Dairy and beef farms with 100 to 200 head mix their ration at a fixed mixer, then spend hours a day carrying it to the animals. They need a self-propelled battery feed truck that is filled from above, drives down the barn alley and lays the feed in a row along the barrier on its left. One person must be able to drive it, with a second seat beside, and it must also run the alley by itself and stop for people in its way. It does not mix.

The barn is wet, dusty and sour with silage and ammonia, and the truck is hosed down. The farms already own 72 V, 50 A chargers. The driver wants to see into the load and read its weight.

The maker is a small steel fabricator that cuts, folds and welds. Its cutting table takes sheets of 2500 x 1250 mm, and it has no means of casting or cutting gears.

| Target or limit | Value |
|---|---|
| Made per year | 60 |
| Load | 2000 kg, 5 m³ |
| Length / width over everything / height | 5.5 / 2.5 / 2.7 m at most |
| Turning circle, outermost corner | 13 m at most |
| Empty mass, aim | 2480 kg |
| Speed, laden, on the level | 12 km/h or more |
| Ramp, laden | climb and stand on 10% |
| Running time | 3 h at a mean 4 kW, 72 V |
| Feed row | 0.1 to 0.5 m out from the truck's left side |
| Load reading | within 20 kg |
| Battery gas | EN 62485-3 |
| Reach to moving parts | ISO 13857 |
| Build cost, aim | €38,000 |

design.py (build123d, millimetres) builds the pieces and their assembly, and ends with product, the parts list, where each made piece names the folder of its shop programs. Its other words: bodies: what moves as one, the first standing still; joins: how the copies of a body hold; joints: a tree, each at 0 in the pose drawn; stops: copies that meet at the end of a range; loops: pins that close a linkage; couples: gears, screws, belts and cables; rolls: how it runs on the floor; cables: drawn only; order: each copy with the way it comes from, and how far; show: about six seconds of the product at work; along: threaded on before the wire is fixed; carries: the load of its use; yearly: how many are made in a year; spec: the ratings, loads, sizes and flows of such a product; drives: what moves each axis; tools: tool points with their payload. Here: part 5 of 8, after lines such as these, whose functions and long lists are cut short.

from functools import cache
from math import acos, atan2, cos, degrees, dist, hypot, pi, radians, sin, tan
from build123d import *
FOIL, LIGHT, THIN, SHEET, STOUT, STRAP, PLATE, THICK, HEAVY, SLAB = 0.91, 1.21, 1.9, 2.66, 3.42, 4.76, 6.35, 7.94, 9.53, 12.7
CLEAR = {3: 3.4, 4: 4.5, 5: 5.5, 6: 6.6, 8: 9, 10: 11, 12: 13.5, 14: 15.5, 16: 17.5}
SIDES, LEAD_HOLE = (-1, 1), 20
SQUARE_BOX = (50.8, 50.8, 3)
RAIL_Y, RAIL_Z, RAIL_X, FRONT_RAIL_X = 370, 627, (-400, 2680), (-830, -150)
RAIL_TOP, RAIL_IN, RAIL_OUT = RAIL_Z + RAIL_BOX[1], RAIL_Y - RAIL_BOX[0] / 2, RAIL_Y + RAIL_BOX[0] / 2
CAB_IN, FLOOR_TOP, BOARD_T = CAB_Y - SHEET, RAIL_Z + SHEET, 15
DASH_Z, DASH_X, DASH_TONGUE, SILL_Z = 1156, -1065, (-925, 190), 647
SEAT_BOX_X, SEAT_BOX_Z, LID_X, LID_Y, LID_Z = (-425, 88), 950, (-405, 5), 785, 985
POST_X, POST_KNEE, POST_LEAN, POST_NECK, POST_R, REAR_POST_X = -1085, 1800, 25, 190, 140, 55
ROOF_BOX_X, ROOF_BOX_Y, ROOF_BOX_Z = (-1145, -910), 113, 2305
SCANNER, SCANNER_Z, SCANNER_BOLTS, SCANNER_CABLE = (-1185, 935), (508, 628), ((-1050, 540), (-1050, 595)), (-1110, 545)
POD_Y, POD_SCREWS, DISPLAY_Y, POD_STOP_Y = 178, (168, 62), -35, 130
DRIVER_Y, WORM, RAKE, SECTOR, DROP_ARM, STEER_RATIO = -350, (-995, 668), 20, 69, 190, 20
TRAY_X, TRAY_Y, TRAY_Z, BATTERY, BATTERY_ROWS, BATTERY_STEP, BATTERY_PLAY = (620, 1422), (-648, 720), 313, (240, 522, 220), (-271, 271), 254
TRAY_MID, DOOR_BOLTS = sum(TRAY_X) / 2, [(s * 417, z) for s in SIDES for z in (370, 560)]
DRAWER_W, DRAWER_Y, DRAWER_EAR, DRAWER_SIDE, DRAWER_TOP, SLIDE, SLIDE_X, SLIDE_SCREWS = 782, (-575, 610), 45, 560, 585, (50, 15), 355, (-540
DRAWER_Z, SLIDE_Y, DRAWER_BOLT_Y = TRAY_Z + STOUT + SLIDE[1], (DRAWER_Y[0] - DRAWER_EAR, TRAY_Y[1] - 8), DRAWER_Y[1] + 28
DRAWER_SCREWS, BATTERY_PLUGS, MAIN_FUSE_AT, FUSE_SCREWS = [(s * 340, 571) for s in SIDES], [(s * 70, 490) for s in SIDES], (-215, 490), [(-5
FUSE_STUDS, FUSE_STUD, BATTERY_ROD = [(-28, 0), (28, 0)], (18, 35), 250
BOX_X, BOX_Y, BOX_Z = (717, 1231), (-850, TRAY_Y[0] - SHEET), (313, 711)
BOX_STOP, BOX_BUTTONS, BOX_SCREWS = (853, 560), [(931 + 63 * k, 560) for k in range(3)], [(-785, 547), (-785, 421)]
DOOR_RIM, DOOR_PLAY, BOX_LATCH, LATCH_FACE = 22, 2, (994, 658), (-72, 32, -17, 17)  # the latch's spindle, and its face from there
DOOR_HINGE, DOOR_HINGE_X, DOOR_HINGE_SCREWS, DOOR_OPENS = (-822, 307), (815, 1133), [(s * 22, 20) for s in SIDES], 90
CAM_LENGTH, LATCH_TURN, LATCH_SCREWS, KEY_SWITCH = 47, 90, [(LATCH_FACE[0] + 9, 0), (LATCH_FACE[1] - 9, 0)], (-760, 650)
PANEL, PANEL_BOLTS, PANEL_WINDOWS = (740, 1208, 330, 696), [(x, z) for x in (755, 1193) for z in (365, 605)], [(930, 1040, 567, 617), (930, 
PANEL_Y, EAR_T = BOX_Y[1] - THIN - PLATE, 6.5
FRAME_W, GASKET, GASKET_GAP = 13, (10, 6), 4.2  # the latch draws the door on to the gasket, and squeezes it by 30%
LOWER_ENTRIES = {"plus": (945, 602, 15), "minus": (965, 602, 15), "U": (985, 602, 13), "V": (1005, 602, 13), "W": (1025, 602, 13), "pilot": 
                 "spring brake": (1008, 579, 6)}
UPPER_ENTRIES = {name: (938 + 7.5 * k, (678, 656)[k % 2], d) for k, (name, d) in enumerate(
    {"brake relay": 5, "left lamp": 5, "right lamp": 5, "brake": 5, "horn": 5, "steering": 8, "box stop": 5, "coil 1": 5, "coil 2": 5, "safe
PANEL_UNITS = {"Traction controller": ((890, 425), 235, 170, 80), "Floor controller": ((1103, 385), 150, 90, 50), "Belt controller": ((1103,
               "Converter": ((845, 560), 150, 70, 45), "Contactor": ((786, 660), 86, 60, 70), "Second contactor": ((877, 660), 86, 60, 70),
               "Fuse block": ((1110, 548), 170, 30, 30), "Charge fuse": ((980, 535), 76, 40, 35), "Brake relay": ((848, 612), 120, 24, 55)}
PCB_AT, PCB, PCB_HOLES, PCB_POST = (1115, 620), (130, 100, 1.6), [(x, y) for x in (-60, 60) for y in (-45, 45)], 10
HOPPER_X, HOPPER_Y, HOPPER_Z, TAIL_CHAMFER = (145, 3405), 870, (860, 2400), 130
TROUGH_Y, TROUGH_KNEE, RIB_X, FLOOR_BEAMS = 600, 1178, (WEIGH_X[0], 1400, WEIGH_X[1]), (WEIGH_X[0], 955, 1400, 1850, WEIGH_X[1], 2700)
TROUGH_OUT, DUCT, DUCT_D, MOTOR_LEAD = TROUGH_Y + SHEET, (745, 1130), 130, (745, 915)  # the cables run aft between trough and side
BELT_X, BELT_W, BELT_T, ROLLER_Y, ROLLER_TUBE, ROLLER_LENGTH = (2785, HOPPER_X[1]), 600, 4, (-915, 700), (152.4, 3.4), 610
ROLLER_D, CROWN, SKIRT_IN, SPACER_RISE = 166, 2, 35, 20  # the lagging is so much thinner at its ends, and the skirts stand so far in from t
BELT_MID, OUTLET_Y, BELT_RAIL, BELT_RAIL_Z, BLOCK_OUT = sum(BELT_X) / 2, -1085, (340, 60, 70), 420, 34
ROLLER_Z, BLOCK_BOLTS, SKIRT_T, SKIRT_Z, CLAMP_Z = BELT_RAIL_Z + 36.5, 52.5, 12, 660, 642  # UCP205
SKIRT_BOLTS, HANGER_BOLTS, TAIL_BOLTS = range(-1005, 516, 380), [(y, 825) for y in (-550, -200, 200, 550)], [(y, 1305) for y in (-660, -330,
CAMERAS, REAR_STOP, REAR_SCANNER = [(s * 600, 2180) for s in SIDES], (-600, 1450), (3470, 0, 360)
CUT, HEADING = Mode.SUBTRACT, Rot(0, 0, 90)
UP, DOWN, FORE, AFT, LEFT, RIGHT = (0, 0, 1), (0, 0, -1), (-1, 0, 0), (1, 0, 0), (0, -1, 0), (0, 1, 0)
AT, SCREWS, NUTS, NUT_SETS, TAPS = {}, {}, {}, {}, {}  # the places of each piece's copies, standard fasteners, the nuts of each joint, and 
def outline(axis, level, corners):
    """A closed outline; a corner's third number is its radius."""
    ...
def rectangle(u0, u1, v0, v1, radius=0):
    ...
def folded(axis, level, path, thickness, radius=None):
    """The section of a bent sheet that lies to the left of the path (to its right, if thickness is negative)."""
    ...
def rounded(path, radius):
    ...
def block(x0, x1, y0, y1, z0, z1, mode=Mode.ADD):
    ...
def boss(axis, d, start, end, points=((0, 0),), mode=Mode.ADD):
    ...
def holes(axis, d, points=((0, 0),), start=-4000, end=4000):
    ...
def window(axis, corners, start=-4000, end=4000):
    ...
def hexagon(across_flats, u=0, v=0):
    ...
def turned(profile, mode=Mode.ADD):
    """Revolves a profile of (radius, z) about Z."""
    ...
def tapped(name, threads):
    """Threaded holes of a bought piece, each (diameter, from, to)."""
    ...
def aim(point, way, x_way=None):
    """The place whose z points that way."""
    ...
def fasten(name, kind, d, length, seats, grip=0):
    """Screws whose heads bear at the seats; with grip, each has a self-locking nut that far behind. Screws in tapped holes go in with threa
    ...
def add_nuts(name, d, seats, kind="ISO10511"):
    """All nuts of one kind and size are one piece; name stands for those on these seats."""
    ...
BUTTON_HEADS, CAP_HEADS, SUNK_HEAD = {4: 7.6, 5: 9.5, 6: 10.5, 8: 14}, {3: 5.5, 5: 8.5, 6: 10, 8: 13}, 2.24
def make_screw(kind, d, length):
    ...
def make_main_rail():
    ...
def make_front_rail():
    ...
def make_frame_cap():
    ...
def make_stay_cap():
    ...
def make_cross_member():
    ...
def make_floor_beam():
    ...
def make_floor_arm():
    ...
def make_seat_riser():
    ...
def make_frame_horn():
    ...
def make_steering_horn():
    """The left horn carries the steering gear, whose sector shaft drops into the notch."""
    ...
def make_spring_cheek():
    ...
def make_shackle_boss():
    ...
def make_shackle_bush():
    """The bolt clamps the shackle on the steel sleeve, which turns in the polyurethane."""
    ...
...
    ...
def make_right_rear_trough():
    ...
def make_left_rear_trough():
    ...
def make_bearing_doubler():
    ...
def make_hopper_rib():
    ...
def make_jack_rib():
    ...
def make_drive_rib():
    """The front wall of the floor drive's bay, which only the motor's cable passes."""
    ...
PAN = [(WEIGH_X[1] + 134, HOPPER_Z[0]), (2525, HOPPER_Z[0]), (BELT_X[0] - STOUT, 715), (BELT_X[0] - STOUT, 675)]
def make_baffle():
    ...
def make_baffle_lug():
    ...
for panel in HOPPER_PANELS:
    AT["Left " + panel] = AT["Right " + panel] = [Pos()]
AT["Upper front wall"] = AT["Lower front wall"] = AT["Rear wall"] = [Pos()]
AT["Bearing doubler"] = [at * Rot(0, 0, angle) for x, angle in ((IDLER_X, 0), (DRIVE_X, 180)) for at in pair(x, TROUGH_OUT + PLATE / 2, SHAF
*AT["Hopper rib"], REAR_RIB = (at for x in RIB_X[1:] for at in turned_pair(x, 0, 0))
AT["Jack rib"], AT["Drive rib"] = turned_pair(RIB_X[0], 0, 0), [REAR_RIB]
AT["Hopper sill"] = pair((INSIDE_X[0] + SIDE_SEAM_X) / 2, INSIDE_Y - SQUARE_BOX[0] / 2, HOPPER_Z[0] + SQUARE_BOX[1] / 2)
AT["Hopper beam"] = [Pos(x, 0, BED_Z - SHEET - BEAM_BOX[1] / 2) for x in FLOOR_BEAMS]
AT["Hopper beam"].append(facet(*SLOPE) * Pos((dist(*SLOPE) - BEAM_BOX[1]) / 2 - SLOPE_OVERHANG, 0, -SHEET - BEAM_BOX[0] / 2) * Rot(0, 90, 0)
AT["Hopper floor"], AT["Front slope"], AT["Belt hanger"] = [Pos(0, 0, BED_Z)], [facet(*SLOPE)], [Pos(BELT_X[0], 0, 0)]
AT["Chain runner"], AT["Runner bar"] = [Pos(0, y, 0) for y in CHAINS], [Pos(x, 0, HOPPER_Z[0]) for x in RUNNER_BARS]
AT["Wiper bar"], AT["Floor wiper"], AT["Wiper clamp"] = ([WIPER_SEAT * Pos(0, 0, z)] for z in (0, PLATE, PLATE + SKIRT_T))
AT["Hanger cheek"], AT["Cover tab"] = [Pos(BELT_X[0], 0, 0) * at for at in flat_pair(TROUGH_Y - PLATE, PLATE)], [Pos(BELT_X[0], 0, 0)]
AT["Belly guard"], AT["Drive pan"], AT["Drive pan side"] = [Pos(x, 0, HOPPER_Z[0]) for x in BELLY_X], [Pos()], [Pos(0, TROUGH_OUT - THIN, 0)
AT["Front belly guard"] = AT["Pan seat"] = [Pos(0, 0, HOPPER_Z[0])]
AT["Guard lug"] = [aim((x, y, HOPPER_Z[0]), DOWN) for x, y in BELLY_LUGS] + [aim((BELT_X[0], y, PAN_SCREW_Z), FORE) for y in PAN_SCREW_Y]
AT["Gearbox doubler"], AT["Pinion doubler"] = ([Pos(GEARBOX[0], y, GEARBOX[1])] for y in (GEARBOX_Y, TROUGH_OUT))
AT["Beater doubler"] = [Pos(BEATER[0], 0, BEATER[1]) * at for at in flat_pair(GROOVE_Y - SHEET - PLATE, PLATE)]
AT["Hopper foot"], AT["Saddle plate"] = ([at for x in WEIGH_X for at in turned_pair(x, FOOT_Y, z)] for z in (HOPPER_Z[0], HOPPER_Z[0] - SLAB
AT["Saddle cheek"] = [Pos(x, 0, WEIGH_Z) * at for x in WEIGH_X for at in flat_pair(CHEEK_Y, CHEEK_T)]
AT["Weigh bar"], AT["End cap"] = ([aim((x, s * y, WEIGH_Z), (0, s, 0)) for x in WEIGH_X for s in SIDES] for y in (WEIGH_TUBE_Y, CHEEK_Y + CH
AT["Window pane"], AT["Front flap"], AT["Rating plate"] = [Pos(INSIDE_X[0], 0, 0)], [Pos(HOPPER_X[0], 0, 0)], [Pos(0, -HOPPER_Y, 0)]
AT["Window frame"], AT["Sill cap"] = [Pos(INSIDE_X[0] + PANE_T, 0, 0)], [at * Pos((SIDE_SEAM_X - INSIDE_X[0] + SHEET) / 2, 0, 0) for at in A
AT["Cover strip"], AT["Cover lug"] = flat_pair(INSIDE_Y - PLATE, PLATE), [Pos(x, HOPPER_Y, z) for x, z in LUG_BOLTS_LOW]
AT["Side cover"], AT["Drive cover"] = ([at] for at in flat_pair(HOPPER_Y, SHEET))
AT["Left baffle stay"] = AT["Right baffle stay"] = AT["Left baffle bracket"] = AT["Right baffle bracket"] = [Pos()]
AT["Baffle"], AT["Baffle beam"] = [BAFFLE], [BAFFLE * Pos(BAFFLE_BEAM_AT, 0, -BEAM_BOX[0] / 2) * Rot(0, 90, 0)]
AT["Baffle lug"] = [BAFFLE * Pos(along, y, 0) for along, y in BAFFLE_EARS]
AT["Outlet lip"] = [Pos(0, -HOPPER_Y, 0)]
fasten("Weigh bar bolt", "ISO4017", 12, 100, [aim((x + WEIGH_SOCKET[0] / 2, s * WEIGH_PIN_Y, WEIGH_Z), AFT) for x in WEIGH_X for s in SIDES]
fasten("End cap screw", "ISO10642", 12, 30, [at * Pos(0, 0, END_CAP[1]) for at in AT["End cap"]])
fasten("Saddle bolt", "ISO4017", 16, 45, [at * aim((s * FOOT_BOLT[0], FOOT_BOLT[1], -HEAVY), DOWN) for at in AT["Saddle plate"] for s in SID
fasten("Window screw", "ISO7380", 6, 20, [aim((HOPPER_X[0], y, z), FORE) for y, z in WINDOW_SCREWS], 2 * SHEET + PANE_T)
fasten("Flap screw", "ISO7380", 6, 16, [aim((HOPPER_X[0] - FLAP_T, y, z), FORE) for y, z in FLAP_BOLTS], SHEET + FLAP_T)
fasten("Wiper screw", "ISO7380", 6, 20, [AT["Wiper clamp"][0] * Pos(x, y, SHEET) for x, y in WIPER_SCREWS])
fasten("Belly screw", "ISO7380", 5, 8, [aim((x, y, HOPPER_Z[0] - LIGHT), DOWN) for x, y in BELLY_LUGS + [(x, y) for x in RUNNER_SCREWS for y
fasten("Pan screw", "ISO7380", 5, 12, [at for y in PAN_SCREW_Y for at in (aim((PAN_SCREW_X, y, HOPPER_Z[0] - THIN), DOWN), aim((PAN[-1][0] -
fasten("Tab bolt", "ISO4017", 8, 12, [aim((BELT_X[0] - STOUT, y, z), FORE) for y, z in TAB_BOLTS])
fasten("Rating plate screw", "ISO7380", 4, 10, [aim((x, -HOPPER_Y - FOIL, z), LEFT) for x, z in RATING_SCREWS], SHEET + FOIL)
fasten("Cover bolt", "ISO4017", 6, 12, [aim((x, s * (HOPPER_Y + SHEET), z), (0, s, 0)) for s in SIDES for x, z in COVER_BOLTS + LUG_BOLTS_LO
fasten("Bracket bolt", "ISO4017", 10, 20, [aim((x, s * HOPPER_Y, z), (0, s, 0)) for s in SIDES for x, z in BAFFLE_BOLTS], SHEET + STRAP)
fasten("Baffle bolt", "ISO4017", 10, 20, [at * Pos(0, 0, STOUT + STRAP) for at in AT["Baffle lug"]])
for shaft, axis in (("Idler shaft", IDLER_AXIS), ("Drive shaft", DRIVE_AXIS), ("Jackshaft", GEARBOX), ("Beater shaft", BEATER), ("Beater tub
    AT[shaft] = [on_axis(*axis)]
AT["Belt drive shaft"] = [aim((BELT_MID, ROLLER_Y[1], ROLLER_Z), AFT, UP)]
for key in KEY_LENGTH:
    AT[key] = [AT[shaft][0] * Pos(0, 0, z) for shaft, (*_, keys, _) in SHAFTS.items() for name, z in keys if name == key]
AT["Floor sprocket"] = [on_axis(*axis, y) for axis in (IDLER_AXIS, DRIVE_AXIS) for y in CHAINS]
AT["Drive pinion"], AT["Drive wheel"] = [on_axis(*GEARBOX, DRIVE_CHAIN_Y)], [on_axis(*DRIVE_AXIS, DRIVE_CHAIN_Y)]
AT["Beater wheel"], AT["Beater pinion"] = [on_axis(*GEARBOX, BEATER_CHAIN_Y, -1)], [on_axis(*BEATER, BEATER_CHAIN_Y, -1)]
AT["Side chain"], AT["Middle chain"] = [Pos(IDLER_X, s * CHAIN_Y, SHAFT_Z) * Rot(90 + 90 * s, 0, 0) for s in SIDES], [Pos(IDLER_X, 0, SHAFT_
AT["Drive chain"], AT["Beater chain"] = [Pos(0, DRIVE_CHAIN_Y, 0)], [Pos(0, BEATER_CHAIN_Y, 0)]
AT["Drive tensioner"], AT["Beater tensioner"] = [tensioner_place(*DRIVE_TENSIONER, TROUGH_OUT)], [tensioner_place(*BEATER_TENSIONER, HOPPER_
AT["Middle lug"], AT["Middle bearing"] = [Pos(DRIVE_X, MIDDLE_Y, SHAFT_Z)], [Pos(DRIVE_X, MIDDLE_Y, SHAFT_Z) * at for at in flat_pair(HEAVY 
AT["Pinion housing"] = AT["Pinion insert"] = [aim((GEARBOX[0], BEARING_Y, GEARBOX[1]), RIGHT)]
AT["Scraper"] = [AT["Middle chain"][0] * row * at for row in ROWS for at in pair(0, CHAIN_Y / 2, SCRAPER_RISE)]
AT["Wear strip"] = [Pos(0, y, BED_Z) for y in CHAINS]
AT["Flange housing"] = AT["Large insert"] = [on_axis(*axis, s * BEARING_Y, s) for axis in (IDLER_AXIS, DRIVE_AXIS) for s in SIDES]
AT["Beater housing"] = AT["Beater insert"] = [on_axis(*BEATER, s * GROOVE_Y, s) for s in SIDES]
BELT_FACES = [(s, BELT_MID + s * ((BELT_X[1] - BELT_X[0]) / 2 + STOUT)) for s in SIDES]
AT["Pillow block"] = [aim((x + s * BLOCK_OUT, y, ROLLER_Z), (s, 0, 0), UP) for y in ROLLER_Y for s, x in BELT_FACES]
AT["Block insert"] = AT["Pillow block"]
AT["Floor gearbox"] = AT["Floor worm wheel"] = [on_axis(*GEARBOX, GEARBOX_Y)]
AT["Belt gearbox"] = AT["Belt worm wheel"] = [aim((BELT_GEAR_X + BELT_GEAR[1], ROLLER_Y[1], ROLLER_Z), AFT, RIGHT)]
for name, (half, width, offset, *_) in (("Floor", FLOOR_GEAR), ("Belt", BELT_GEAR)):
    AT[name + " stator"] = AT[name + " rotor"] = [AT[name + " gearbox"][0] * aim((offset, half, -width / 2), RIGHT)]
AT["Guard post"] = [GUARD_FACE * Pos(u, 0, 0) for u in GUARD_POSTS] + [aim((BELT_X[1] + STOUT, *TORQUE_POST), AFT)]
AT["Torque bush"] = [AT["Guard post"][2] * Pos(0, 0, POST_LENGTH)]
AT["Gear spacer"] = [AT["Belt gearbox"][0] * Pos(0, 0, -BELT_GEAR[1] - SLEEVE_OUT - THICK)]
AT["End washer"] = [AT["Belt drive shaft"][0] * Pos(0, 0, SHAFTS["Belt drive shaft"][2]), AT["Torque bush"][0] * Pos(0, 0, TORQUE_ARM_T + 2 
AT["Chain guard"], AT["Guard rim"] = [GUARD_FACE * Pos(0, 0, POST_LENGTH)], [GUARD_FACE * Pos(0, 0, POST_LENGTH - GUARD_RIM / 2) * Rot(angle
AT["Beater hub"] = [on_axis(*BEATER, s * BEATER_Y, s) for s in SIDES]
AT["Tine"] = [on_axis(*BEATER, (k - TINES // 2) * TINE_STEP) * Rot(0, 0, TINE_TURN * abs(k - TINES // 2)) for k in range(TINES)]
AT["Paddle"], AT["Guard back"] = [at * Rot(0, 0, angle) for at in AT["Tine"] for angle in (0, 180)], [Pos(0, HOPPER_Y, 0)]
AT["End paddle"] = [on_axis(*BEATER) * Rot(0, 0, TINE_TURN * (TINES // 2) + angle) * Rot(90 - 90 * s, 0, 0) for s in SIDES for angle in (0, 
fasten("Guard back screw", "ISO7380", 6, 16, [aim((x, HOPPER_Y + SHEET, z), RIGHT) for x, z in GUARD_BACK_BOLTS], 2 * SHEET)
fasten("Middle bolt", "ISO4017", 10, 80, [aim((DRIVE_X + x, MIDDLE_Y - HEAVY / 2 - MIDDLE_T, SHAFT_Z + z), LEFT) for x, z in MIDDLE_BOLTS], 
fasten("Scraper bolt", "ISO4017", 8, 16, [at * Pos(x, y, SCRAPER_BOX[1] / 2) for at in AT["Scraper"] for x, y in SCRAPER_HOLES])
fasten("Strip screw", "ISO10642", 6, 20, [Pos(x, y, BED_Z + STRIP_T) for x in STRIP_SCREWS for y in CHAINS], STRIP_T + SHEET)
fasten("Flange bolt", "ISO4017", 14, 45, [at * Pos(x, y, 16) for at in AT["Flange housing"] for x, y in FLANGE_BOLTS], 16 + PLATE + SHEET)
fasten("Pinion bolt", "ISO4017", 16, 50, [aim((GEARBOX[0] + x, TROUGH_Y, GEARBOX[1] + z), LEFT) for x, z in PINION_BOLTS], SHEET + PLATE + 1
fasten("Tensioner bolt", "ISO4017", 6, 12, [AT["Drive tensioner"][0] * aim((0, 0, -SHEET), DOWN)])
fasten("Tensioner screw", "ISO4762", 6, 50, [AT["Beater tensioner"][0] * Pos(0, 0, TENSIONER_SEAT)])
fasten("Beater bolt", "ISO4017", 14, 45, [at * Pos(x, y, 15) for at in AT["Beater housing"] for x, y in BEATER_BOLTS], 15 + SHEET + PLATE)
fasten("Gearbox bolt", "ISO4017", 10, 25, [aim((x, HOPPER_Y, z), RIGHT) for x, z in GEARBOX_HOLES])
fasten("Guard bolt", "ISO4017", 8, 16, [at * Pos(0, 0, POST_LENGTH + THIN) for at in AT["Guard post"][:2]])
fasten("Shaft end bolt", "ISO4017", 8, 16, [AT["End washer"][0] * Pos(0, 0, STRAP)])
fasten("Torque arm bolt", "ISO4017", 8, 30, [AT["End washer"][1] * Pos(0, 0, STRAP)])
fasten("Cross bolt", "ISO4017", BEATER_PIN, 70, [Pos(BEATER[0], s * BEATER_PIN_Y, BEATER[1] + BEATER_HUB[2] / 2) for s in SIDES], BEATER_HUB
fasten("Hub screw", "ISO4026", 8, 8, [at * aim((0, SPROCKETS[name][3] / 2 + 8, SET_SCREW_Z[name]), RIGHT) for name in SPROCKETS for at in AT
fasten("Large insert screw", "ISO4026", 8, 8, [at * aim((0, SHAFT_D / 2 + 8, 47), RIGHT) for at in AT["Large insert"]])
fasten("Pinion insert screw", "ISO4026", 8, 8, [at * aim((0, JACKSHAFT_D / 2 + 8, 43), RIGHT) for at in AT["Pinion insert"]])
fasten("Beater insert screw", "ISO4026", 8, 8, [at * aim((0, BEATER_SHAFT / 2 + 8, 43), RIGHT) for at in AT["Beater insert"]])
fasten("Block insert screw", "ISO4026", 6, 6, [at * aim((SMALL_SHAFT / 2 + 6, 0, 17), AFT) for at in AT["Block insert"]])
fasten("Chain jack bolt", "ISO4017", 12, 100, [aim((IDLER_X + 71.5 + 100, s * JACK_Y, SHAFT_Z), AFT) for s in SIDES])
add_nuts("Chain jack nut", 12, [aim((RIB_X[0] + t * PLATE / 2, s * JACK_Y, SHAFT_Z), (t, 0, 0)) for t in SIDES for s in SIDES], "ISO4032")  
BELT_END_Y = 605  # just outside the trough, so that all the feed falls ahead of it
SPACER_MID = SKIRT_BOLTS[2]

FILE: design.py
def make_belt_plough():
    """Sweeps the inside of the return run before it meets the drive roller"""
    front, rear = BELT_X
    with BuildPart() as plough:
        extrude(folded("Z", ROLLER_Z - ROLLER_D / 2 + 1, [(front, 500), (front, 465), (BELT_MID, 300), (rear, 465), (rear, 500)], SHEET), 50)
    return plough.part


def make_skirt_clamp():
    with BuildPart() as clamp:
        extrude(outline("X", -STRAP / 2, rectangle(OUTLET_Y, BELT_END_Y - 5, SKIRT_Z - 36, SKIRT_Z, 3)), STRAP)
        holes("X", CLEAR[8], [(y, CLAMP_Z) for y in SKIRT_BOLTS])
    return clamp.part


AT["Belt front plate"], AT["Belt rear plate"] = ([Pos(x, 0, 0)] for x in BELT_X)
AT["Slider bed"], AT["Belt end plate"], AT["Drive floor"], AT["Scanner shelf"] = [Pos()], [Pos(0, BELT_END_Y, 0)], [Pos(0, 0, PAN[2][1])], [Pos(*REAR_SCANNER)]
AT["Belt rail"], AT["Rail cap"], AT["Jack plate"] = ([Pos(x, y + t * out, BELT_RAIL_Z) * Rot(0, 0, 90 - 90 * s) for t, y in zip(SIDES, ROLLER_Y) for s, x in BELT_FACES] for out in (0, (BELT_RAIL[0] + STRAP) / 2, -(BELT_RAIL[0] + SLAB) / 2))
AT["Roller tube"] = [aim((BELT_MID, y, ROLLER_Z), AFT, UP) for y in ROLLER_Y]
AT["Belt idler shaft"], AT["Roller disc"] = AT["Roller tube"][:1], [at * Pos(0, 0, s * (ROLLER_LENGTH / 2 - 12)) for at in AT["Roller tube"] for s in SIDES]
AT["Belt"] = [Pos(BELT_MID, ROLLER_Y[0], ROLLER_Z) * Rot(0, 0, 90)]
AT["Skirt"], AT["Skirt clamp"] = ([Pos(x - s * depth, 0, 0) for s, x in zip(SIDES, BELT_X)] for depth in (SKIRT_IN + SKIRT_T / 2, SKIRT_IN + SKIRT_T + STRAP / 2))
AT["Skirt spacer"], AT["Belt plough"], AT["Roller lagging"] = [Pos(x, SPACER_MID, 0) * Rot(0, 0, 90 + 90 * s) for s, x in zip(SIDES, BELT_X)], [Pos()], AT["Roller tube"]
fasten("Skirt bolt", "ISO4017", 8, 70, [aim((x, y, CLAMP_Z), FORE) for x in (BELT_X[0] - STOUT, BELT_X[1] - SKIRT_IN - SKIRT_T - STRAP) for y in SKIRT_BOLTS], STOUT + SKIRT_IN + SKIRT_T + STRAP)
fasten("Block bolt", "ISO4017", 12, 40, [at * aim((BELT_RAIL_Z - ROLLER_Z + 15, s * BLOCK_BOLTS, 0), AFT) for at in AT["Pillow block"] for s in SIDES], 15 + STRAP)
fasten("Belt jack bolt", "ISO4017", 12, 150, [aim((x + s * BLOCK_OUT, y - t * (70 + 150), BELT_RAIL_Z + 8), (0, -t, 0)) for t, y in zip(SIDES, ROLLER_Y) for s, x in BELT_FACES])
add_nuts("Belt jack nut", 12, [at * Pos(0, 0, BELT_RAIL[0] / 2 + SLAB - 70 - 150) for at in AT["Belt jack bolt"]], "ISO4032")
fasten("Hanger bolt", "ISO4017", 10, 16, [aim((BELT_X[0] - STOUT, y, z), FORE) for y, z in HANGER_BOLTS])
fasten("Tail bolt", "ISO4017", 10, 20, [aim((BELT_X[1] + STOUT, y, z), AFT) for y, z in TAIL_BOLTS], STOUT + SHEET)


# Side box and electrics
BOX_MID, FRAME_Y = (sum(BOX_X) / 2, sum(BOX_Z) / 2), BOX_Y[0] + THIN + GASKET_GAP


def make_side_box():
    front = FRAME_Y + THIN
    with BuildPart() as box:
        extrude(folded("X", BOX_X[0] + 2 * THIN, [(front, BOX_Z[1]), (BOX_Y[1], BOX_Z[1]), (BOX_Y[1], BOX_Z[0]), (front, BOX_Z[0])], -THIN), BOX_X[1] - BOX_X[0] - 4 * THIN)
        holes("Z", CLEAR[5], [(middle + x, DOOR_HINGE[0] + y) for middle in DOOR_HINGE_X for x, y in DOOR_HINGE_SCREWS], end=BOX_MID[1])
        holes("Y", CLEAR[6], PANEL_BOLTS)
        for opening in PANEL_WINDOWS:
            window("Y", rectangle(*opening, 12))
    return box.part

def box_end(d, centres):
    with BuildPart() as end:
        extrude(outline("X", 0, rounded([(FRAME_Y + THIN, BOX_Z[1]), (BOX_Y[1], BOX_Z[1]), (BOX_Y[1], BOX_Z[0]), (FRAME_Y + THIN, BOX_Z[0])], THIN_OUTER_R)), THIN)
        holes("X", d, centres)
    return end.part


def make_box_end():
    return box_end(CLEAR[5], BOX_SCREWS)


def make_rear_box_end():
    return box_end(BUTTON_HOLE, [KEY_SWITCH])


def box_ring(width, thickness):
    """A ring round the side box's mouth"""
    def inset(by, radius):
        return rectangle(BOX_X[0] + THIN + by, BOX_X[1] - THIN - by, BOX_Z[0] + by, BOX_Z[1] - by, radius)

    with BuildPart() as ring:
        extrude(outline("Y", 0, inset(FRAME_W - width, 0)), thickness)
        window("Y", inset(FRAME_W, 3))
    return ring.part


def make_box_frame():
    """It is welded from inside, so that the door's rim shuts over it."""
    return box_ring(FRAME_W, THIN)


def make_box_gasket():
    return box_ring(*GASKET)


def make_hinge_strip():
    (x, y), edge = DOOR_HINGE_SCREWS[1], 10
    with BuildPart() as strip:
        extrude(outline("Z", 0, rectangle(-x - edge, x + edge, y - edge, y + edge, 3)), STRAP)
        holes("Z", 5, DOOR_HINGE_SCREWS)
    return strip.part


def make_box_hinge():
    """The half that is screwed under the box. Its two heels stop the door level"""
    top = BOX_Z[0] - DOOR_HINGE[1]
    with BuildPart() as half:
        block(-35, 35, 6.5, 30, top - 3, top)
        for s in SIDES:
            boss("X", 11, s * 15.3, s * 35)
            extrude(outline("X", s * 15.3, [(1, top), (1, -18), (5, -18), (12, top)]), s * 19.7)
        boss("X", 6, -35, 35)
        holes("Z", CLEAR[6], DOOR_HINGE_SCREWS)
    return half.part


def make_box_hinge_leaf():
    top = BOX_Z[0] - DOOR_PLAY - THIN - DOOR_HINGE[1]
    with BuildPart() as half:
        block(-35, 35, -20, -6.5, -1, top)
        block(-15, 15, -20, 0, -1, top)
        boss("X", 11, -15, 15)
        holes("X", 6.1)
    return half.part


CLIP_EYE = (-16, 8)


def make_cable_clip():
    with BuildPart() as clip:
        block(-6, 6, CLIP_EYE[0], 7, 0, 1.5)
        boss("X", 2 * CLIP_EYE[1], -6, 6, [CLIP_EYE])
        holes("X", 12, [CLIP_EYE])
        holes("Z", CLEAR[5])
    return clip.part


def latch_opening(x, z):
    """The latch goes in through it from outside, with its cam turned forward."""
    return rectangle(x - CAM_LENGTH - 4, x + BUTTON_HOLE / 2, z - BUTTON_HOLE / 2, z + BUTTON_HOLE / 2, BUTTON_HOLE / 2)


def make_box_cover():
    """A door that lets down. Its four rims lap over the box, clear of it all round, and their open corners drain."""
    (front, rear), (low, high) = ([edge + s * out for edge, s in zip(edges, SIDES)] for edges, out in ((BOX_X, DOOR_PLAY), (BOX_Z, DOOR_PLAY + THIN)))
    face, rim, relief = BOX_Y[0], BOX_Y[0] + DOOR_RIM, THIN_OUTER_R + 1
    with BuildPart() as door:
        extrude(folded("Z", low + relief, [(front, rim), (front, face), (rear, face), (rear, rim)], THIN), high - low - 2 * relief)
        extrude(folded("X", front + relief, [(rim, high), (face, high), (face, low), (rim, low)], THIN), rear - front - 2 * relief)
        holes("Y", BUTTON_HOLE, [BOX_STOP, *BOX_BUTTONS])
        window("Y", latch_opening(*BOX_LATCH))
        holes("Y", CLEAR[4], [(BOX_LATCH[0] + x, BOX_LATCH[1] + z) for x, z in LATCH_SCREWS])
    return door.part


def make_latch_plate():
    with BuildPart() as plate:
        extrude(outline("Z", -STRAP, rectangle(*LATCH_FACE[:2], -20, 20, 8)), STRAP)
        window("Z", latch_opening(0, 0))
        holes("Z", 4, LATCH_SCREWS)
    return plate.part


LATCH_T, LATCH_GRIP = 7, 2 * THIN + GASKET_GAP


def make_latch_body():
    with BuildPart() as body:
        extrude(outline("Z", 0, rectangle(*LATCH_FACE, LATCH_FACE[3])), LATCH_T)
        boss("Z", BUTTON_THREAD, 0.1 - LATCH_GRIP, 0)
        holes("Z", 12.1)
        block(-2, 10, -2, 10, 2, LATCH_T, CUT)  # the handle's stop swings in here
        with Locations(*((x, y, LATCH_T) for x, y in LATCH_SCREWS)):
            CounterSinkHole(CLEAR[4] / 2, SUNK_HEAD * 2, counter_sink_angle=90)
    return body.part


def make_latch_handle():
    """Lever, spindle and cam. The cam's ramp rides up behind the box's frame."""
    with BuildPart() as handle:
        extrude(outline("Z", -LATCH_GRIP - 4, rectangle(-10, 10, -10, CAM_LENGTH, 9)), 4)
        window("Y", [(1, -LATCH_GRIP), (11, -LATCH_GRIP), (11, -LATCH_GRIP - 3)], 20)
        boss("Z", 12, -LATCH_GRIP, LATCH_T + 1)
        block(0, 9, -2, 2, 2.5, LATCH_T + 1)
        extrude(outline("Z", LATCH_T + 0.1, rectangle(-56, 10, -9, 9, 9)), 7)
    return handle.part


def ear_holes(name):
    _, length, width, _ = PANEL_UNITS[name]
    return [(s * (length / 2 - 7), y) for s in SIDES for y in ((-70, 70) if width > 150 else (0,))]


def on_panel(x, z):
    return aim((x, PANEL_Y, z), LEFT)


UNIT_SCREWS = [(unit[0][0] + x, unit[0][1] + z) for name, unit in PANEL_UNITS.items() for x, z in ear_holes(name)]
PCB_POSTS = [(PCB_AT[0] + x, PCB_AT[1] + z) for x, z in PCB_HOLES]


def make_panel():
    with BuildPart() as panel:  # the controllers' heat spreader
        extrude(outline("Y", 0, rectangle(*PANEL, 8)), PLATE)
        holes("Y", CLEAR[6], PANEL_BOLTS)
        holes("Y", 5, UNIT_SCREWS)
        holes("Y", 3, PCB_POSTS)
        for opening in PANEL_WINDOWS:
            window("Y", rectangle(*opening, 12))
    return panel.part


# Terminals and keyed sockets on top of each unit: x, y, diameter
DRIVER_PORTS = {"supply": (-45, 0, 22), "motor": (-15, 0, 22), "CAN in": (35, 20, 16), "CAN out": (35, -20, 16)}
FUSE_PORTS = {"in": (-14, 0, 18), "out": (14, 0, 18)}
CONTACTOR_PORTS = {"in": (-16, 16, 18), "out": (-16, -16, 18), "in 2": (4, 0, 10), "in 3": (6, 20, 12), "out 2": (18, -18, 14), "coil": (21, 8, 10)}
PORTS = {"Traction controller": {"plus": (-70, 55, 18), "minus": (-35, 55, 18), "U": (0, 55, 18), "V": (35, 55, 18), "W": (70, 55, 18), "minus 2": (-52, 20, 14), "minus 3": (88, 25, 14),
                                 "inhibit": (0, 20, 14), "brake": (-20, -10, 14), "spring brake": (-80, -10, 14), "signals": (20, -45, 26), "CAN in": (70, -45, 26)},
         "Floor controller": DRIVER_PORTS, "Belt controller": DRIVER_PORTS, "Converter": {"plus": (-45, 15, 14), "minus": (-15, 15, 14), "out": (35, 15, 18)},
         "Contactor": CONTACTOR_PORTS, "Second contactor": CONTACTOR_PORTS, "Charge fuse": FUSE_PORTS, "Brake relay": {"in": (-30, 0, 14), "out": (0, 0, 14), "coil": (30, 0, 14)},
         "Fuse block": {"plus": (-58, 0, 14), "minus": (-30, 0, 14), "floor": (0, 0, 18), "belt": (29, 0, 18), "steering": (58, 0, 18)}}
PORT_H = 10
# The middle of each plug on the relay board
SOCKETS = {"supply": (-46, 38), "computer": (-20, 38), "left lamp": (10, 38), "right lamp": (26, 38), "horn": (46, 38),
           "key": (-46, -38), "safety": (-20, -38), "CAN": (26, -38), "button 1": (54, -28), "button 2": (54, -16), "button 3": (54, -4)}


def panel_unit(name):
    _, length, width, height = PANEL_UNITS[name]
    with BuildPart() as unit:
        extrude(outline("Z", 0, rectangle(-length / 2, length / 2, -width / 2, width / 2, 4)), EAR_T)
        extrude(outline("Z", 0, rectangle(14 - length / 2, length / 2 - 14, -width / 2, width / 2, 6)), height)
        for x, y, d in PORTS[name].values():
            boss("Z", d, height, height + PORT_H, [(x, y)])
        holes("Z", CLEAR[5], ear_holes(name))
    return unit.part


def make_traction_controller():
    return panel_unit("Traction controller")


def make_floor_controller():
    return panel_unit("Floor controller")


def make_belt_controller():
    return panel_unit("Belt controller")


def make_converter():
    return panel_unit("Converter")


def make_contactor():
    return panel_unit("Contactor")


def make_second_contactor():
    return panel_unit("Second contactor")


def make_charge_fuse():
    return panel_unit("Charge fuse")


def make_brake_relay():
    return panel_unit("Brake relay")


def make_fuse_block():
    return panel_unit("Fuse block")


def make_relay_board():
    with BuildPart() as board:
        extrude(outline("Z", 0, rectangle(-PCB[0] / 2, PCB[0] / 2, -PCB[1] / 2, PCB[1] / 2)), PCB[2])
        holes("Z", 3.2, PCB_HOLES)
    return board.part


def make_board_spacer():
    with BuildPart() as spacer:
        extrude(outline("Z", 0, hexagon(5.5)), PCB_POST)
        boss("Z", 3, -5, 0)
        tapped("Board spacer", [(3, (0, 0, PCB_POST), (0, 0, PCB_POST - 7))])
    TAPS["Board spacer"].append((True, 3, (0, 0, 0), (0, 0, -5)))
    return spacer.part


def grommet(hole, sheet):
    r = hole / 2
    with BuildPart() as ring:
        turned([(r - 3, -2.5), (r - 1, -2.5), (r + 1.2, -0.5), (r + 1.2, 0), (r, 0), (r, sheet), (r + 4, sheet), (r + 4, sheet + 2.5, 1), (r - 3, sheet + 2.5, 1)])
    return ring.part


def make_cab_grommet():
    return grommet(LOOM_HOLE, SHEET)


def make_tail_grommet():
    return grommet(LOOM_HOLE, STOUT)


def make_lamp_grommet():
    return grommet(LAMP_HOLE, SHEET)


def make_post_grommet():
    return grommet(LEAD_HOLE, SQUARE_BOX[2])


def make_scanner_grommet():
    return grommet(LEAD_HOLE, SHEET)


def make_rib_grommet():
    return grommet(LEAD_HOLE, PLATE)


def entry_plate(opening, sheets, entries):
    """A rubber plate that seals a window, and each cable in it."""
    def grown(by):
        return rectangle(*(edge + s * by for edge, s in zip(opening, SIDES * 2)), 12 + by)

    with BuildPart() as trim:
        extrude(outline("Y", 0, grown(0)), sheets)
        for level in (-2, sheets):
            extrude(outline("Y", level, grown(3)), 2)
        for x, z, d in entries.values():
            holes("Y", d, [(x, z)])
    return trim.part


def make_lower_trim():
    return entry_plate(PANEL_WINDOWS[0], PLATE + THIN + SHEET, LOWER_ENTRIES)


def make_upper_trim():
    return entry_plate(PANEL_WINDOWS[1], PLATE + THIN, UPPER_ENTRIES)


def make_control_trim():
    return entry_plate(BAY_WINDOWS[0], THIN, CONTROL_ENTRIES)


def make_weighing_trim():
    return entry_plate(BAY_WINDOWS[1], THIN, WEIGHING_ENTRIES)


BATTERY_POSTS, BATTERY_POST_H = [(s * 75, 215) for s in SIDES], 16


def make_battery():
    with BuildPart() as battery:
        extrude(outline("Z", 0, rectangle(-BATTERY[0] / 2, BATTERY[0] / 2, -BATTERY[1] / 2, BATTERY[1] / 2, 8)), BATTERY[2])
        boss("Z", 20, BATTERY[2], BATTERY[2] + BATTERY_POST_H, BATTERY_POSTS)
    return battery.part


BUTTON_THREAD, BUTTON_DEPTH, SOCKET_THREAD, SWITCH_DEPTH = 22, 45, 40, 30


def panel_barrel(name, d, depth):
    TAPS[name] = [(True, d, (0, 0, 0), (0, 0, -16))]
    boss("Z", d, -16, 0)
    boss("Z", d - 2, -depth, 0)


def make_stop_button():
    with BuildPart() as button:
        turned([(0, 0), (15, 0), (15, 10), (9, 10), (9, 22), (20, 22), (20, 34, 8), (0, 36)])
        panel_barrel("Stop button", BUTTON_THREAD, BUTTON_DEPTH)
    return button.part


def make_push_button():
    with BuildPart() as button:
        turned([(0, 0), (14.5, 0), (14.5, 9, 2), (11, 9), (11, 12, 1), (0, 12)])
        panel_barrel("Push button", BUTTON_THREAD, BUTTON_DEPTH)
    return button.part


def make_key_switch():
    with BuildPart() as lock:
        turned([(0, 0), (14.5, 0), (14.5, 6, 2), (9, 6), (9, 11, 1), (0, 11)])
        block(-4, 4, -1, 1, 4, 11, CUT)
        panel_barrel("Key switch", BUTTON_THREAD, SWITCH_DEPTH)
    return lock.part


def make_isolator():
    with BuildPart() as switch:
        boss("Z", 56, 0, 16)
        extrude(outline("Z", 16, rectangle(-34, 34, -7, 7, 6)), 18)
        panel_barrel("Isolator", BUTTON_THREAD, SWITCH_DEPTH)
    return switch.part


def make_charge_socket():
    with BuildPart() as socket:
        turned([(0, 0), (30, 0), (30, 6), (24, 6), (24, 28, 4), (0, 28)])
        panel_barrel("Charge socket", SOCKET_THREAD, SWITCH_DEPTH)
    return socket.part


def make_battery_plug():
    with BuildPart() as connector:
        turned([(0, 0), (20, 0), (20, 6), (17, 6), (17, 48, 5), (0, 48)])
        panel_barrel("Battery plug", BUTTON_THREAD, 32)
    return connector.part


def make_horn():
    TAPS["Horn"] = [(True, 8, (0, 0, 0), (0, 0, -14))]
    with BuildPart() as horn:
        turned([(0, -14), (4, -14), (4, 0), (22, 0), (22, 22), (40, 26), (40, 42, 5), (0, 42)])
    return horn.part


def ring_nut(name, d):
    with BuildPart() as ring:
        extrude(outline("Z", 0, hexagon(d + 8)), 6)
        tapped(name, [(d, (0, 0, 0), (0, 0, 6))])
    return ring.part


def make_button_ring():
    return ring_nut("Button ring", BUTTON_THREAD)


def make_socket_ring():
    return ring_nut("Socket ring", SOCKET_THREAD)


def make_rear_stop():
    with BuildPart() as stop:
        extrude(outline("Z", 0, rectangle(-56, 56, -20, 20, 6)), 4)
        extrude(outline("Z", 0, rectangle(-36, 36, -36, 36, 8)), 55)
        turned([(0, 55), (12, 55), (12, 68), (20, 68), (20, 80, 8), (0, 82)])
        holes("Z", CLEAR[5], [(y - REAR_STOP[0], 0) for y, _ in REAR_STOP_SCREWS])
    return stop.part


def make_camera():
    TAPS["Camera"] = [(True, 8, (0, 0, 0), (0, 0, -14))]
    with BuildPart() as camera:
        extrude(outline("Z", 0, rectangle(-36, 36, -24, 24, 8)), 42)
        boss("Z", 26, 42, 50)
        boss("Z", 8, -14, 0)
    return camera.part


def cased_unit(name, length, width, height, screws):
    with BuildPart() as unit:
        extrude(outline("Z", 0, rectangle(-length / 2, length / 2, -width / 2, width / 2, 6)), height)
        tapped(name, [(5, (x, y, 0), (x, y, 12)) for x, y in screws])
    return unit.part


COMPUTER, JUNCTION, SAFETY, RADIO, MAIN_FUSE = (160, 230, 65), (110, 130, 45), (110, 130, 60), (110, 100, 40), (130, 44, 36)


def make_computer():
    return cased_unit("Computer", *COMPUTER, COMPUTER_SCREWS)


def make_safety_controller():
    return cased_unit("Safety controller", *SAFETY, JUNCTION_SCREWS)


def make_main_fuse():
    """It sits outside the drawer, below the gas outlet; only its two sleeved studs reach in."""
    d, length = FUSE_STUD
    with BuildPart() as holder:
        add(cased_unit("Main fuse", *MAIN_FUSE, FUSE_SCREWS))
        boss("Z", d, -length, 0, FUSE_STUDS)
    return holder.part


def make_weighing_box():
    return cased_unit("Weighing box", *JUNCTION, JUNCTION_SCREWS)


def make_radio():
    """Its aerial stands out through the roof box in a plastic dome, with a gasket round its foot"""
    d, height = AERIAL
    with BuildPart() as radio:
        add(cased_unit("Radio", *RADIO, RADIO_SCREWS))
        turned([(0, 0), (d / 2, 0), (d / 2, -height, 14), (0, -height)])
    return radio.part


def make_display():
    with BuildPart() as display:
        extrude(outline("Z", 0, rectangle(-64, 64, -110, 110, 8)), 6)
        block(-50, 50, -85, 85, -40, 0)
        block(-46, 46, -80, 80, 5, 6, CUT)
        holes("Z", CLEAR[5], [(x, y - DISPLAY_Y) for x, y in DISPLAY_SCREWS])
    return display.part

AT["Side box"] = AT["Box cover"] = [Pos()]
AT["Box end"], AT["Rear box end"], AT["Box frame"], AT["Box gasket"] = [Pos(BOX_X[0] + THIN, 0, 0)], [Pos(BOX_X[1] - 2 * THIN, 0, 0)], [Pos(0, FRAME_Y, 0)], [Pos(0, FRAME_Y - GASKET[1], 0)]
AT["Box hinge"] = AT["Box hinge leaf"] = [Pos(x, *DOOR_HINGE) for x in DOOR_HINGE_X]
AT["Hinge strip"], AT["Cable clip"] = [Pos(x, DOOR_HINGE[0], BOX_Z[0] + THIN) for x in DOOR_HINGE_X], [aim((BOX_X[0] + 2 * THIN, y, z), AFT, UP) for y, z in BOX_SCREWS]
AT["Latch body"] = AT["Latch handle"] = [aim((BOX_LATCH[0], BOX_Y[0], BOX_LATCH[1]), LEFT)]
AT["Latch plate"], AT["Key switch"] = [AT["Latch body"][0] * Pos(0, 0, -THIN)], [aim((BOX_X[1] - THIN, *KEY_SWITCH), AFT)]
AT["Panel"], AT["Relay board"], AT["Board spacer"] = [Pos(0, PANEL_Y, 0)], [on_panel(*PCB_AT) * Pos(0, 0, PCB_POST)], [on_panel(x, z) for x, z in PCB_POSTS]
AT.update({name: [on_panel(*unit[0])] for name, unit in PANEL_UNITS.items()})
AT["Battery"] = [Pos(TRAY_MID + k * BATTERY_STEP, y, DRAWER_Z + STOUT) * Rot(0, 0, angle) for y, angle in zip(BATTERY_ROWS, (180, 0)) for k in (-1, 0, 1)]
AT["Push button"], AT["Stop button"] = ([aim((x, BOX_Y[0], z), LEFT) for x, z in spots] for spots in (BOX_BUTTONS, [BOX_STOP]))
AT["Stop button"].append(POD_SLOPE * Pos(0, POD_STOP_Y, 0))
AT["Isolator"], AT["Charge socket"] = ([aim((TRAY_MID + x, TRAY_Y[1] + STOUT, z), RIGHT)] for x, z in (ISOLATOR, CHARGE_SOCKET))
AT["Button ring"] = [at * aim((0, 0, -THIN), DOWN) for name in ("Push button", "Key switch", "Stop button") for at in AT[name]] + [AT["Isolator"][0] * aim((0, 0, -STOUT), DOWN)]
AT["Battery plug"], AT["Main fuse"] = [aim((TRAY_MID + x, DRAWER_Y[1] + STRAP, z), RIGHT) for x, z in BATTERY_PLUGS], [aim((TRAY_MID + MAIN_FUSE_AT[0], DRAWER_Y[1] + STRAP, MAIN_FUSE_AT[1]), RIGHT)]
AT["Button ring"] += [at * aim((0, 0, -STRAP), DOWN) for at in AT["Battery plug"]]
AT["Socket ring"] = [AT["Charge socket"][0] * aim((0, 0, -STOUT), DOWN)]
AT["Rear stop"], AT["Camera"] = ([aim((HOPPER_X[1], y, z), AFT) for y, z in spots] for spots in ([REAR_STOP], CAMERAS))
AT["Computer"], AT["Weighing box"], AT["Safety controller"] = ([Pos(COMPUTER_X, y, RAIL_TOP + SHEET)] for y in (0, JUNCTION_Y, -JUNCTION_Y))
AT["Horn"] = [aim((*HORN, RAIL_TOP), DOWN)]
AT["Radio"], AT["Display"] = [aim((RADIO_X, 0, ROOF_BOX_Z - THIN), DOWN)], [POD_SLOPE * Pos(0, DISPLAY_Y, 0)]
AT["Cab grommet"] = [Pos(LOOM_X, y, RAIL_Z) for y in LOOM_Y] + [aim((DASH_HOLE_X, DRIVER_Y, DASH_Z), DOWN)]
AT["Tail grommet"], AT["Rib grommet"] = [aim((BELT_X[1], -DUCT[0], DUCT[1]), AFT)], [aim((RIB_X[2] + PLATE / 2, *MOTOR_LEAD), FORE)]
AT["Lamp grommet"], AT["Scanner grommet"] = [at * Pos(0, 0, -SHEET) for at in LAMP_LEADS], [aim((SCANNER_CABLE[0], s * CAB_IN, SCANNER_CABLE[1]), (0, s, 0)) for s in SIDES]
AT["Post grommet"] = [aim((REAR_POST_X - SQUARE_BOX[0] / 2 + SQUARE_BOX[2], s * REAR_POST_Y, POST_OUTLET_Z), FORE) for s in SIDES] + [aim((REAR_POST_X, REAR_POST_Y, SEAT_BOX_Z), DOWN)]
AT["Lower trim"] = AT["Upper trim"] = AT["Panel"]
fasten("Panel bolt", "ISO4017", 6, 20, [on_panel(x, z) for x, z in PANEL_BOLTS], PLATE + THIN + SHEET)
fasten("Unit screw", "ISO4762", 5, 12, [on_panel(x, z) * Pos(0, 0, EAR_T) for x, z in UNIT_SCREWS])
fasten("Board screw", "ISO4762", 3, 6, [at * Pos(0, 0, PCB_POST + PCB[2]) for at in AT["Board spacer"]])
fasten("Box screw", "ISO7380", 5, 12, [at * aim((0, 0, -THIN), DOWN) for at in AT["Cable clip"]], THIN + 1.5)
fasten("Hinge screw", "ISO7380", 5, 10, [aim((middle + x, DOOR_HINGE[0] + y, BOX_Z[0] - 3), DOWN) for middle in DOOR_HINGE_X for x, y in DOOR_HINGE_SCREWS])
fasten("Latch screw", "ISO10642", 4, 12, [AT["Latch body"][0] * Pos(x, y, LATCH_T) for x, y in LATCH_SCREWS])
fasten("Shelf screw", "ISO7380", 5, 10, [AT[name][0] * aim((x, y, -SHEET), DOWN) for name, screws in (("Computer", COMPUTER_SCREWS), ("Weighing box", JUNCTION_SCREWS), ("Safety controller", JUNCTION_SCREWS))
                                         for x, y in screws])
fasten("Fuse screw", "ISO7380", 5, 12, [AT["Main fuse"][0] * aim((x, y, -STRAP), DOWN) for x, y in FUSE_SCREWS])
fasten("Radio screw", "ISO7380", 5, 10, [Pos(RADIO_X + x, y, ROOF_BOX_Z) for x, y in RADIO_SCREWS])
fasten("Display screw", "ISO7380", 5, 16, [POD_SLOPE * Pos(x, y, 6) for x, y in DISPLAY_SCREWS], 6 + THIN)
fasten("Rear stop screw", "ISO7380", 5, 16, [aim((HOPPER_X[1] + 4, y, z), AFT) for y, z in REAR_STOP_SCREWS], 4 + SHEET)
add_nuts("Camera nut", 8, [at * aim((0, 0, -SHEET), DOWN) for at in AT["Camera"]])
add_nuts("Horn nut", 8, [Pos(*HORN, RAIL_TOP + SHEET)])


def placed(name, piece):
    return [HEADING * at * piece for at in AT[name]]


if __name__ == "__main__":
    assembly = Compound(children=[
        *placed("Main rail", make_main_rail()),  # Main rail
        *placed("Front rail", make_front_rail()),  # Front rail
        *placed("Frame cap", make_frame_cap()),  # Frame cap
        *placed("Cross member", make_cross_member()),  # Cross member
        *placed("Floor beam", make_floor_beam()),  # Floor beam
        *placed("Floor arm", make_floor_arm()),  # Floor arm
        *placed("Seat riser", make_seat_riser()),  # Seat riser
        *placed("Steering horn", make_steering_horn()),  # Steering horn
        *placed("Frame horn", make_frame_horn()),  # Frame horn
        *placed("Spring cheek", make_spring_cheek()),  # Spring cheek
        *placed("Shackle boss", make_shackle_boss()),  # Shackle boss
        *placed("Shackle bush", make_shackle_bush()),  # Shackle bush
        *placed("Shackle plate", make_shackle_plate()),  # Shackle plate
        *placed("Buffer pad", make_buffer_pad()),  # Buffer pad
        *placed("Front buffer", make_front_buffer()),  # Front buffer
        *placed("Rear buffer", make_rear_buffer()),  # Rear buffer
        *placed("Weigh tube", make_weigh_tube()),  # Weigh tube
        *placed("Weigh gland", make_weigh_gland()),  # Weigh gland
        *placed("Weigh socket", make_weigh_socket()),  # Weigh socket
        *placed("Outrigger", make_outrigger()),  # Outrigger
        *placed("Rear outrigger", make_rear_outrigger()),  # Rear outrigger
        *placed("Mudguard stay", make_mudguard_stay()),  # Mudguard stay
        *placed("Stay cap", make_stay_cap()),  # Stay cap
        *placed("Shelf", make_shelf()),  # Shelf
        *placed("Splash wall", make_splash_wall()),  # Splash wall
        *placed("Bay lug", make_bay_lug()),  # Bay lug
        *placed("Bay back", make_bay_back()),  # Bay back
        *placed("Bay screw", make_screw(*SCREWS["Bay screw"])),  # Bay screw
        *placed("Battery tray", make_battery_tray()),  # Battery tray
        *placed("Rear battery tray", make_rear_battery_tray()),  # Rear battery tray
        *placed("Tray end", make_tray_end()),  # Tray end
        *placed("Battery door", make_battery_door()),  # Battery door
        *placed("Door strip", make_door_strip()),  # Door strip
        *placed("Front tray gusset", make_front_tray_gusset()),  # Front tray gusset
        *placed("Rear tray gusset", make_rear_tray_gusset()),  # Rear tray gusset
        *placed("Switch panel", make_switch_panel()),  # Switch panel
        *placed("Battery stop", make_battery_stop()),  # Battery stop
        *placed("Battery clamp", make_battery_clamp()),  # Battery clamp
        *placed("Battery pad", make_battery_pad()),  # Battery pad
        *placed("Battery drawer", make_battery_drawer()),  # Battery drawer
        *placed("Drawer back", make_drawer_back()),  # Drawer back
        *placed("Drawer front", make_drawer_front()),  # Drawer front
        *placed("Battery lid", make_battery_lid()),  # Battery lid
        *placed("Drawer slide", make_drawer_slide()),  # Drawer slide
        *placed("Slide screw", make_screw(*SCREWS["Slide screw"])),  # Slide screw
        *placed("Drawer bolt", make_screw(*SCREWS["Drawer bolt"])),  # Drawer bolt
        *placed("Battery lid screw", make_screw(*SCREWS["Battery lid screw"])),  # Battery lid screw
        *placed("Front mudguard", make_front_mudguard()),  # Front mudguard
        *placed("Rear mudguard", make_rear_mudguard()),  # Rear mudguard
        *placed("Front mudguard lip", make_front_mudguard_lip()),  # Front mudguard lip
        *placed("Rear mudguard lip", make_rear_mudguard_lip()),  # Rear mudguard lip
        *placed("Mudguard bolt", make_screw(*SCREWS["Mudguard bolt"])),  # Mudguard bolt
        *placed("Door bolt", make_screw(*SCREWS["Door bolt"])),  # Door bolt
        *placed("Battery rod", make_battery_rod()),  # Battery rod
        *placed("Front spring", make_front_spring()),  # Front spring
        *placed("Rear spring", make_rear_spring()),  # Rear spring
        *placed("Spring plate", make_spring_plate()),  # Spring plate
        *placed("Front U bolt", make_front_u_bolt()),  # Front U bolt
        *placed("Rear U bolt", make_rear_u_bolt()),  # Rear U bolt
        *placed("Spring eye bolt", make_screw(*SCREWS["Spring eye bolt"])),  # Spring eye bolt
        *placed("Shackle bolt", make_screw(*SCREWS["Shackle bolt"])),  # Shackle bolt
        *placed("Tyre", make_tyre()),  # Tyre
        *placed("Rim", make_rim()),  # Rim
        *placed("Front brake", make_front_brake()),  # Front brake
        *placed("Rear brake", make_rear_brake()),  # Rear brake
        *placed("Front hub", make_front_hub()),  # Front hub
        *placed("Left half shaft", make_left_half_shaft()),  # Left half shaft
        *placed("Right half shaft", make_right_half_shaft()),  # Right half shaft
        *placed("Wheel bearing", make_wheel_bearing()),  # Wheel bearing
        *placed("Axle bearing", make_axle_bearing()),  # Axle bearing
        *placed("Front axle beam", make_front_axle_beam()),  # Front axle beam
        *placed("Tie rod", make_tie_rod()),  # Tie rod
        *placed("Kingpin", make_kingpin()),  # Kingpin
        *placed("Left knuckle", make_left_knuckle()),  # Left knuckle
        *placed("Right knuckle", make_right_knuckle()),  # Right knuckle
        *placed("Drag link", make_drag_link()),  # Drag link
        *placed("Ball stud", make_ball_stud()),  # Ball stud
        *placed("Rear axle housing", make_rear_axle_housing()),  # Rear axle housing
        *placed("Differential", make_differential()),  # Differential
        *placed("Layshaft", make_layshaft()),  # Layshaft
        *placed("Traction stator", make_traction_stator()),  # Traction stator
        *placed("Traction rotor", make_traction_rotor()),  # Traction rotor
        *placed("Motor brake", make_motor_brake()),  # Motor brake
        *placed("Motor encoder", make_motor_encoder()),  # Motor encoder
        *placed("Wheel nut", make_wheel_nut()),  # Wheel nut
        *placed("Steering gear", make_steering_gear()),  # Steering gear
        *placed("Steering shaft", make_steering_shaft()),  # Steering shaft
        *placed("Column stator", make_column_stator()),  # Column stator
        *placed("Column rotor", make_column_rotor()),  # Column rotor
        *placed("Steering wheel", make_steering_wheel()),  # Steering wheel
        *placed("Column bracket", make_column_bracket()),  # Column bracket
        *placed("Sector shaft", make_sector_shaft()),  # Sector shaft
        *placed("Drop arm", make_drop_arm()),  # Drop arm
        *placed("Steering gear bolt", make_screw(*SCREWS["Steering gear bolt"])),  # Steering gear bolt
        *placed("Column bolt", make_screw(*SCREWS["Column bolt"])),  # Column bolt
        *placed("Column motor bolt", make_screw(*SCREWS["Column motor bolt"])),  # Column motor bolt
        *placed("Work lamp", make_work_lamp()),  # Work lamp
        *placed("Cab side", make_cab_side()),  # Cab side
        *placed("Canopy side", make_canopy_side()),  # Canopy side
        *placed("Nose", make_nose()),  # Nose
        *placed("Seat box", make_seat_box()),  # Seat box
        *placed("Seat lid", make_seat_lid()),  # Seat lid
        *placed("Brow", make_brow()),  # Brow
        *placed("Roof", make_roof()),  # Roof
        *placed("Roof box", make_roof_box()),  # Roof box
        *placed("Pod", make_pod()),  # Pod
        *placed("Bumper", make_bumper()),  # Bumper
        *placed("Cab floor", make_cab_floor()),  # Cab floor
        *placed("Floor board", make_floor_board()),  # Floor board
        *placed("Lid end", make_lid_end()),  # Lid end
        *placed("Lid bar", make_lid_bar()),  # Lid bar
        *placed("Seat", make_seat()),  # Seat
        *placed("Hinge pin half", make_hinge_pin_half()),  # Hinge pin half
        *placed("Hinge eye half", make_hinge_eye_half()),  # Hinge eye half
        *placed("Lid prop", make_lid_prop()),  # Lid prop
        *placed("Prop lug", make_prop_lug()),  # Prop lug
        *placed("Catch body", make_catch_body()),  # Catch body
        *placed("Catch bolt", make_catch_bolt()),  # Catch bolt
        *placed("Front post", make_front_post()),  # Front post
        *placed("Rear post", make_rear_post()),  # Rear post
        *placed("Roof beam", make_roof_beam()),  # Roof beam
        *placed("Back rail", make_back_rail()),  # Back rail
        *placed("Side rail", make_side_rail()),  # Side rail
        *placed("Mirror arm", make_mirror_arm()),  # Mirror arm
        *placed("Left mirror", make_left_mirror()),  # Left mirror
        *placed("Right mirror", make_right_mirror()),  # Right mirror
        *placed("Roof box side", make_roof_box_side()),  # Roof box side
        *placed("Pod side", make_pod_side()),  # Pod side
        *placed("Pod strip", make_pod_strip()),  # Pod strip
        *placed("Pod cover", make_pod_cover()),  # Pod cover
        *placed("Scanner back", make_scanner_back()),  # Scanner back
        *placed("Scanner base", make_scanner_base()),  # Scanner base
        *placed("Scanner roof", make_scanner_roof()),  # Scanner roof
        *placed("Scanner", make_scanner()),  # Scanner
        *placed("Brake valve", make_brake_valve()),  # Brake valve
        *placed("Drive sensor", make_drive_sensor()),  # Drive sensor
        *placed("Brake treadle", make_brake_treadle()),  # Brake treadle
        *placed("Drive treadle", make_drive_treadle()),  # Drive treadle
        *placed("Left hood", make_left_hood()),  # Left hood
        *placed("Right hood", make_right_hood()),  # Right hood
        *placed("Hood end", make_hood_end()),  # Hood end
        *placed("Hood screw", make_screw(*SCREWS["Hood screw"])),  # Hood screw
        *placed("Dash angle", make_dash_angle()),  # Dash angle
        *placed("Dash screw", make_screw(*SCREWS["Dash screw"])),  # Dash screw
        *placed("Bumper bolt", make_screw(*SCREWS["Bumper bolt"])),  # Bumper bolt
        *placed("Floor board screw", make_screw(*SCREWS["Floor board screw"])),  # Floor board screw
        *placed("Pedal bolt", make_screw(*SCREWS["Pedal bolt"])),  # Pedal bolt
        *placed("Seat bolt", make_screw(*SCREWS["Seat bolt"])),  # Seat bolt
        *placed("Prop bolt", make_screw(*SCREWS["Prop bolt"])),  # Prop bolt
        *placed("Mirror bolt", make_screw(*SCREWS["Mirror bolt"])),  # Mirror bolt
        *placed("Pod screw", make_screw(*SCREWS["Pod screw"])),  # Pod screw
        *placed("Scanner guard bolt", make_screw(*SCREWS["Scanner guard bolt"])),  # Scanner guard bolt
        *placed("Scanner screw", make_screw(*SCREWS["Scanner screw"])),  # Scanner screw
        *placed("Rear scanner screw", make_screw(*SCREWS["Rear scanner screw"])),  # Rear scanner screw
        *placed("Left upper side", make_left_upper_side()),  # Left upper side
        *placed("Right upper side", make_right_upper_side()),  # Right upper side
        *placed("Left lower side", make_left_lower_side()),  # Left lower side
        *placed("Right lower side", make_right_lower_side()),  # Right lower side
        *placed("Left rear side", make_left_rear_side()),  # Left rear side
        *placed("Right rear side", make_right_rear_side()),  # Right rear side
        *placed("Left top side", make_left_top_side()),  # Left top side
        *placed("Right top side", make_right_top_side()),  # Right top side
        *placed("Left front trough", make_left_front_trough()),  # Left front trough
        *placed("Right front trough", make_right_front_trough()),  # Right front trough
        *placed("Left rear trough", make_left_rear_trough()),  # Left rear trough
        *placed("Right rear trough", make_right_rear_trough()),  # Right rear trough
        *placed("Upper front wall", make_upper_front_wall()),  # Upper front wall
        *placed("Lower front wall", make_lower_front_wall()),  # Lower front wall
        *placed("Rear wall", make_rear_wall()),  # Rear wall
        *placed("Baffle", make_baffle()),  # Baffle
        *placed("Baffle lug", make_baffle_lug()),  # Baffle lug
        *placed("Bearing doubler", make_bearing_doubler()),  # Bearing doubler
        *placed("Jack rib", make_jack_rib()),  # Jack rib
        *placed("Hopper rib", make_hopper_rib()),  # Hopper rib
        *placed("Drive rib", make_drive_rib()),  # Drive rib
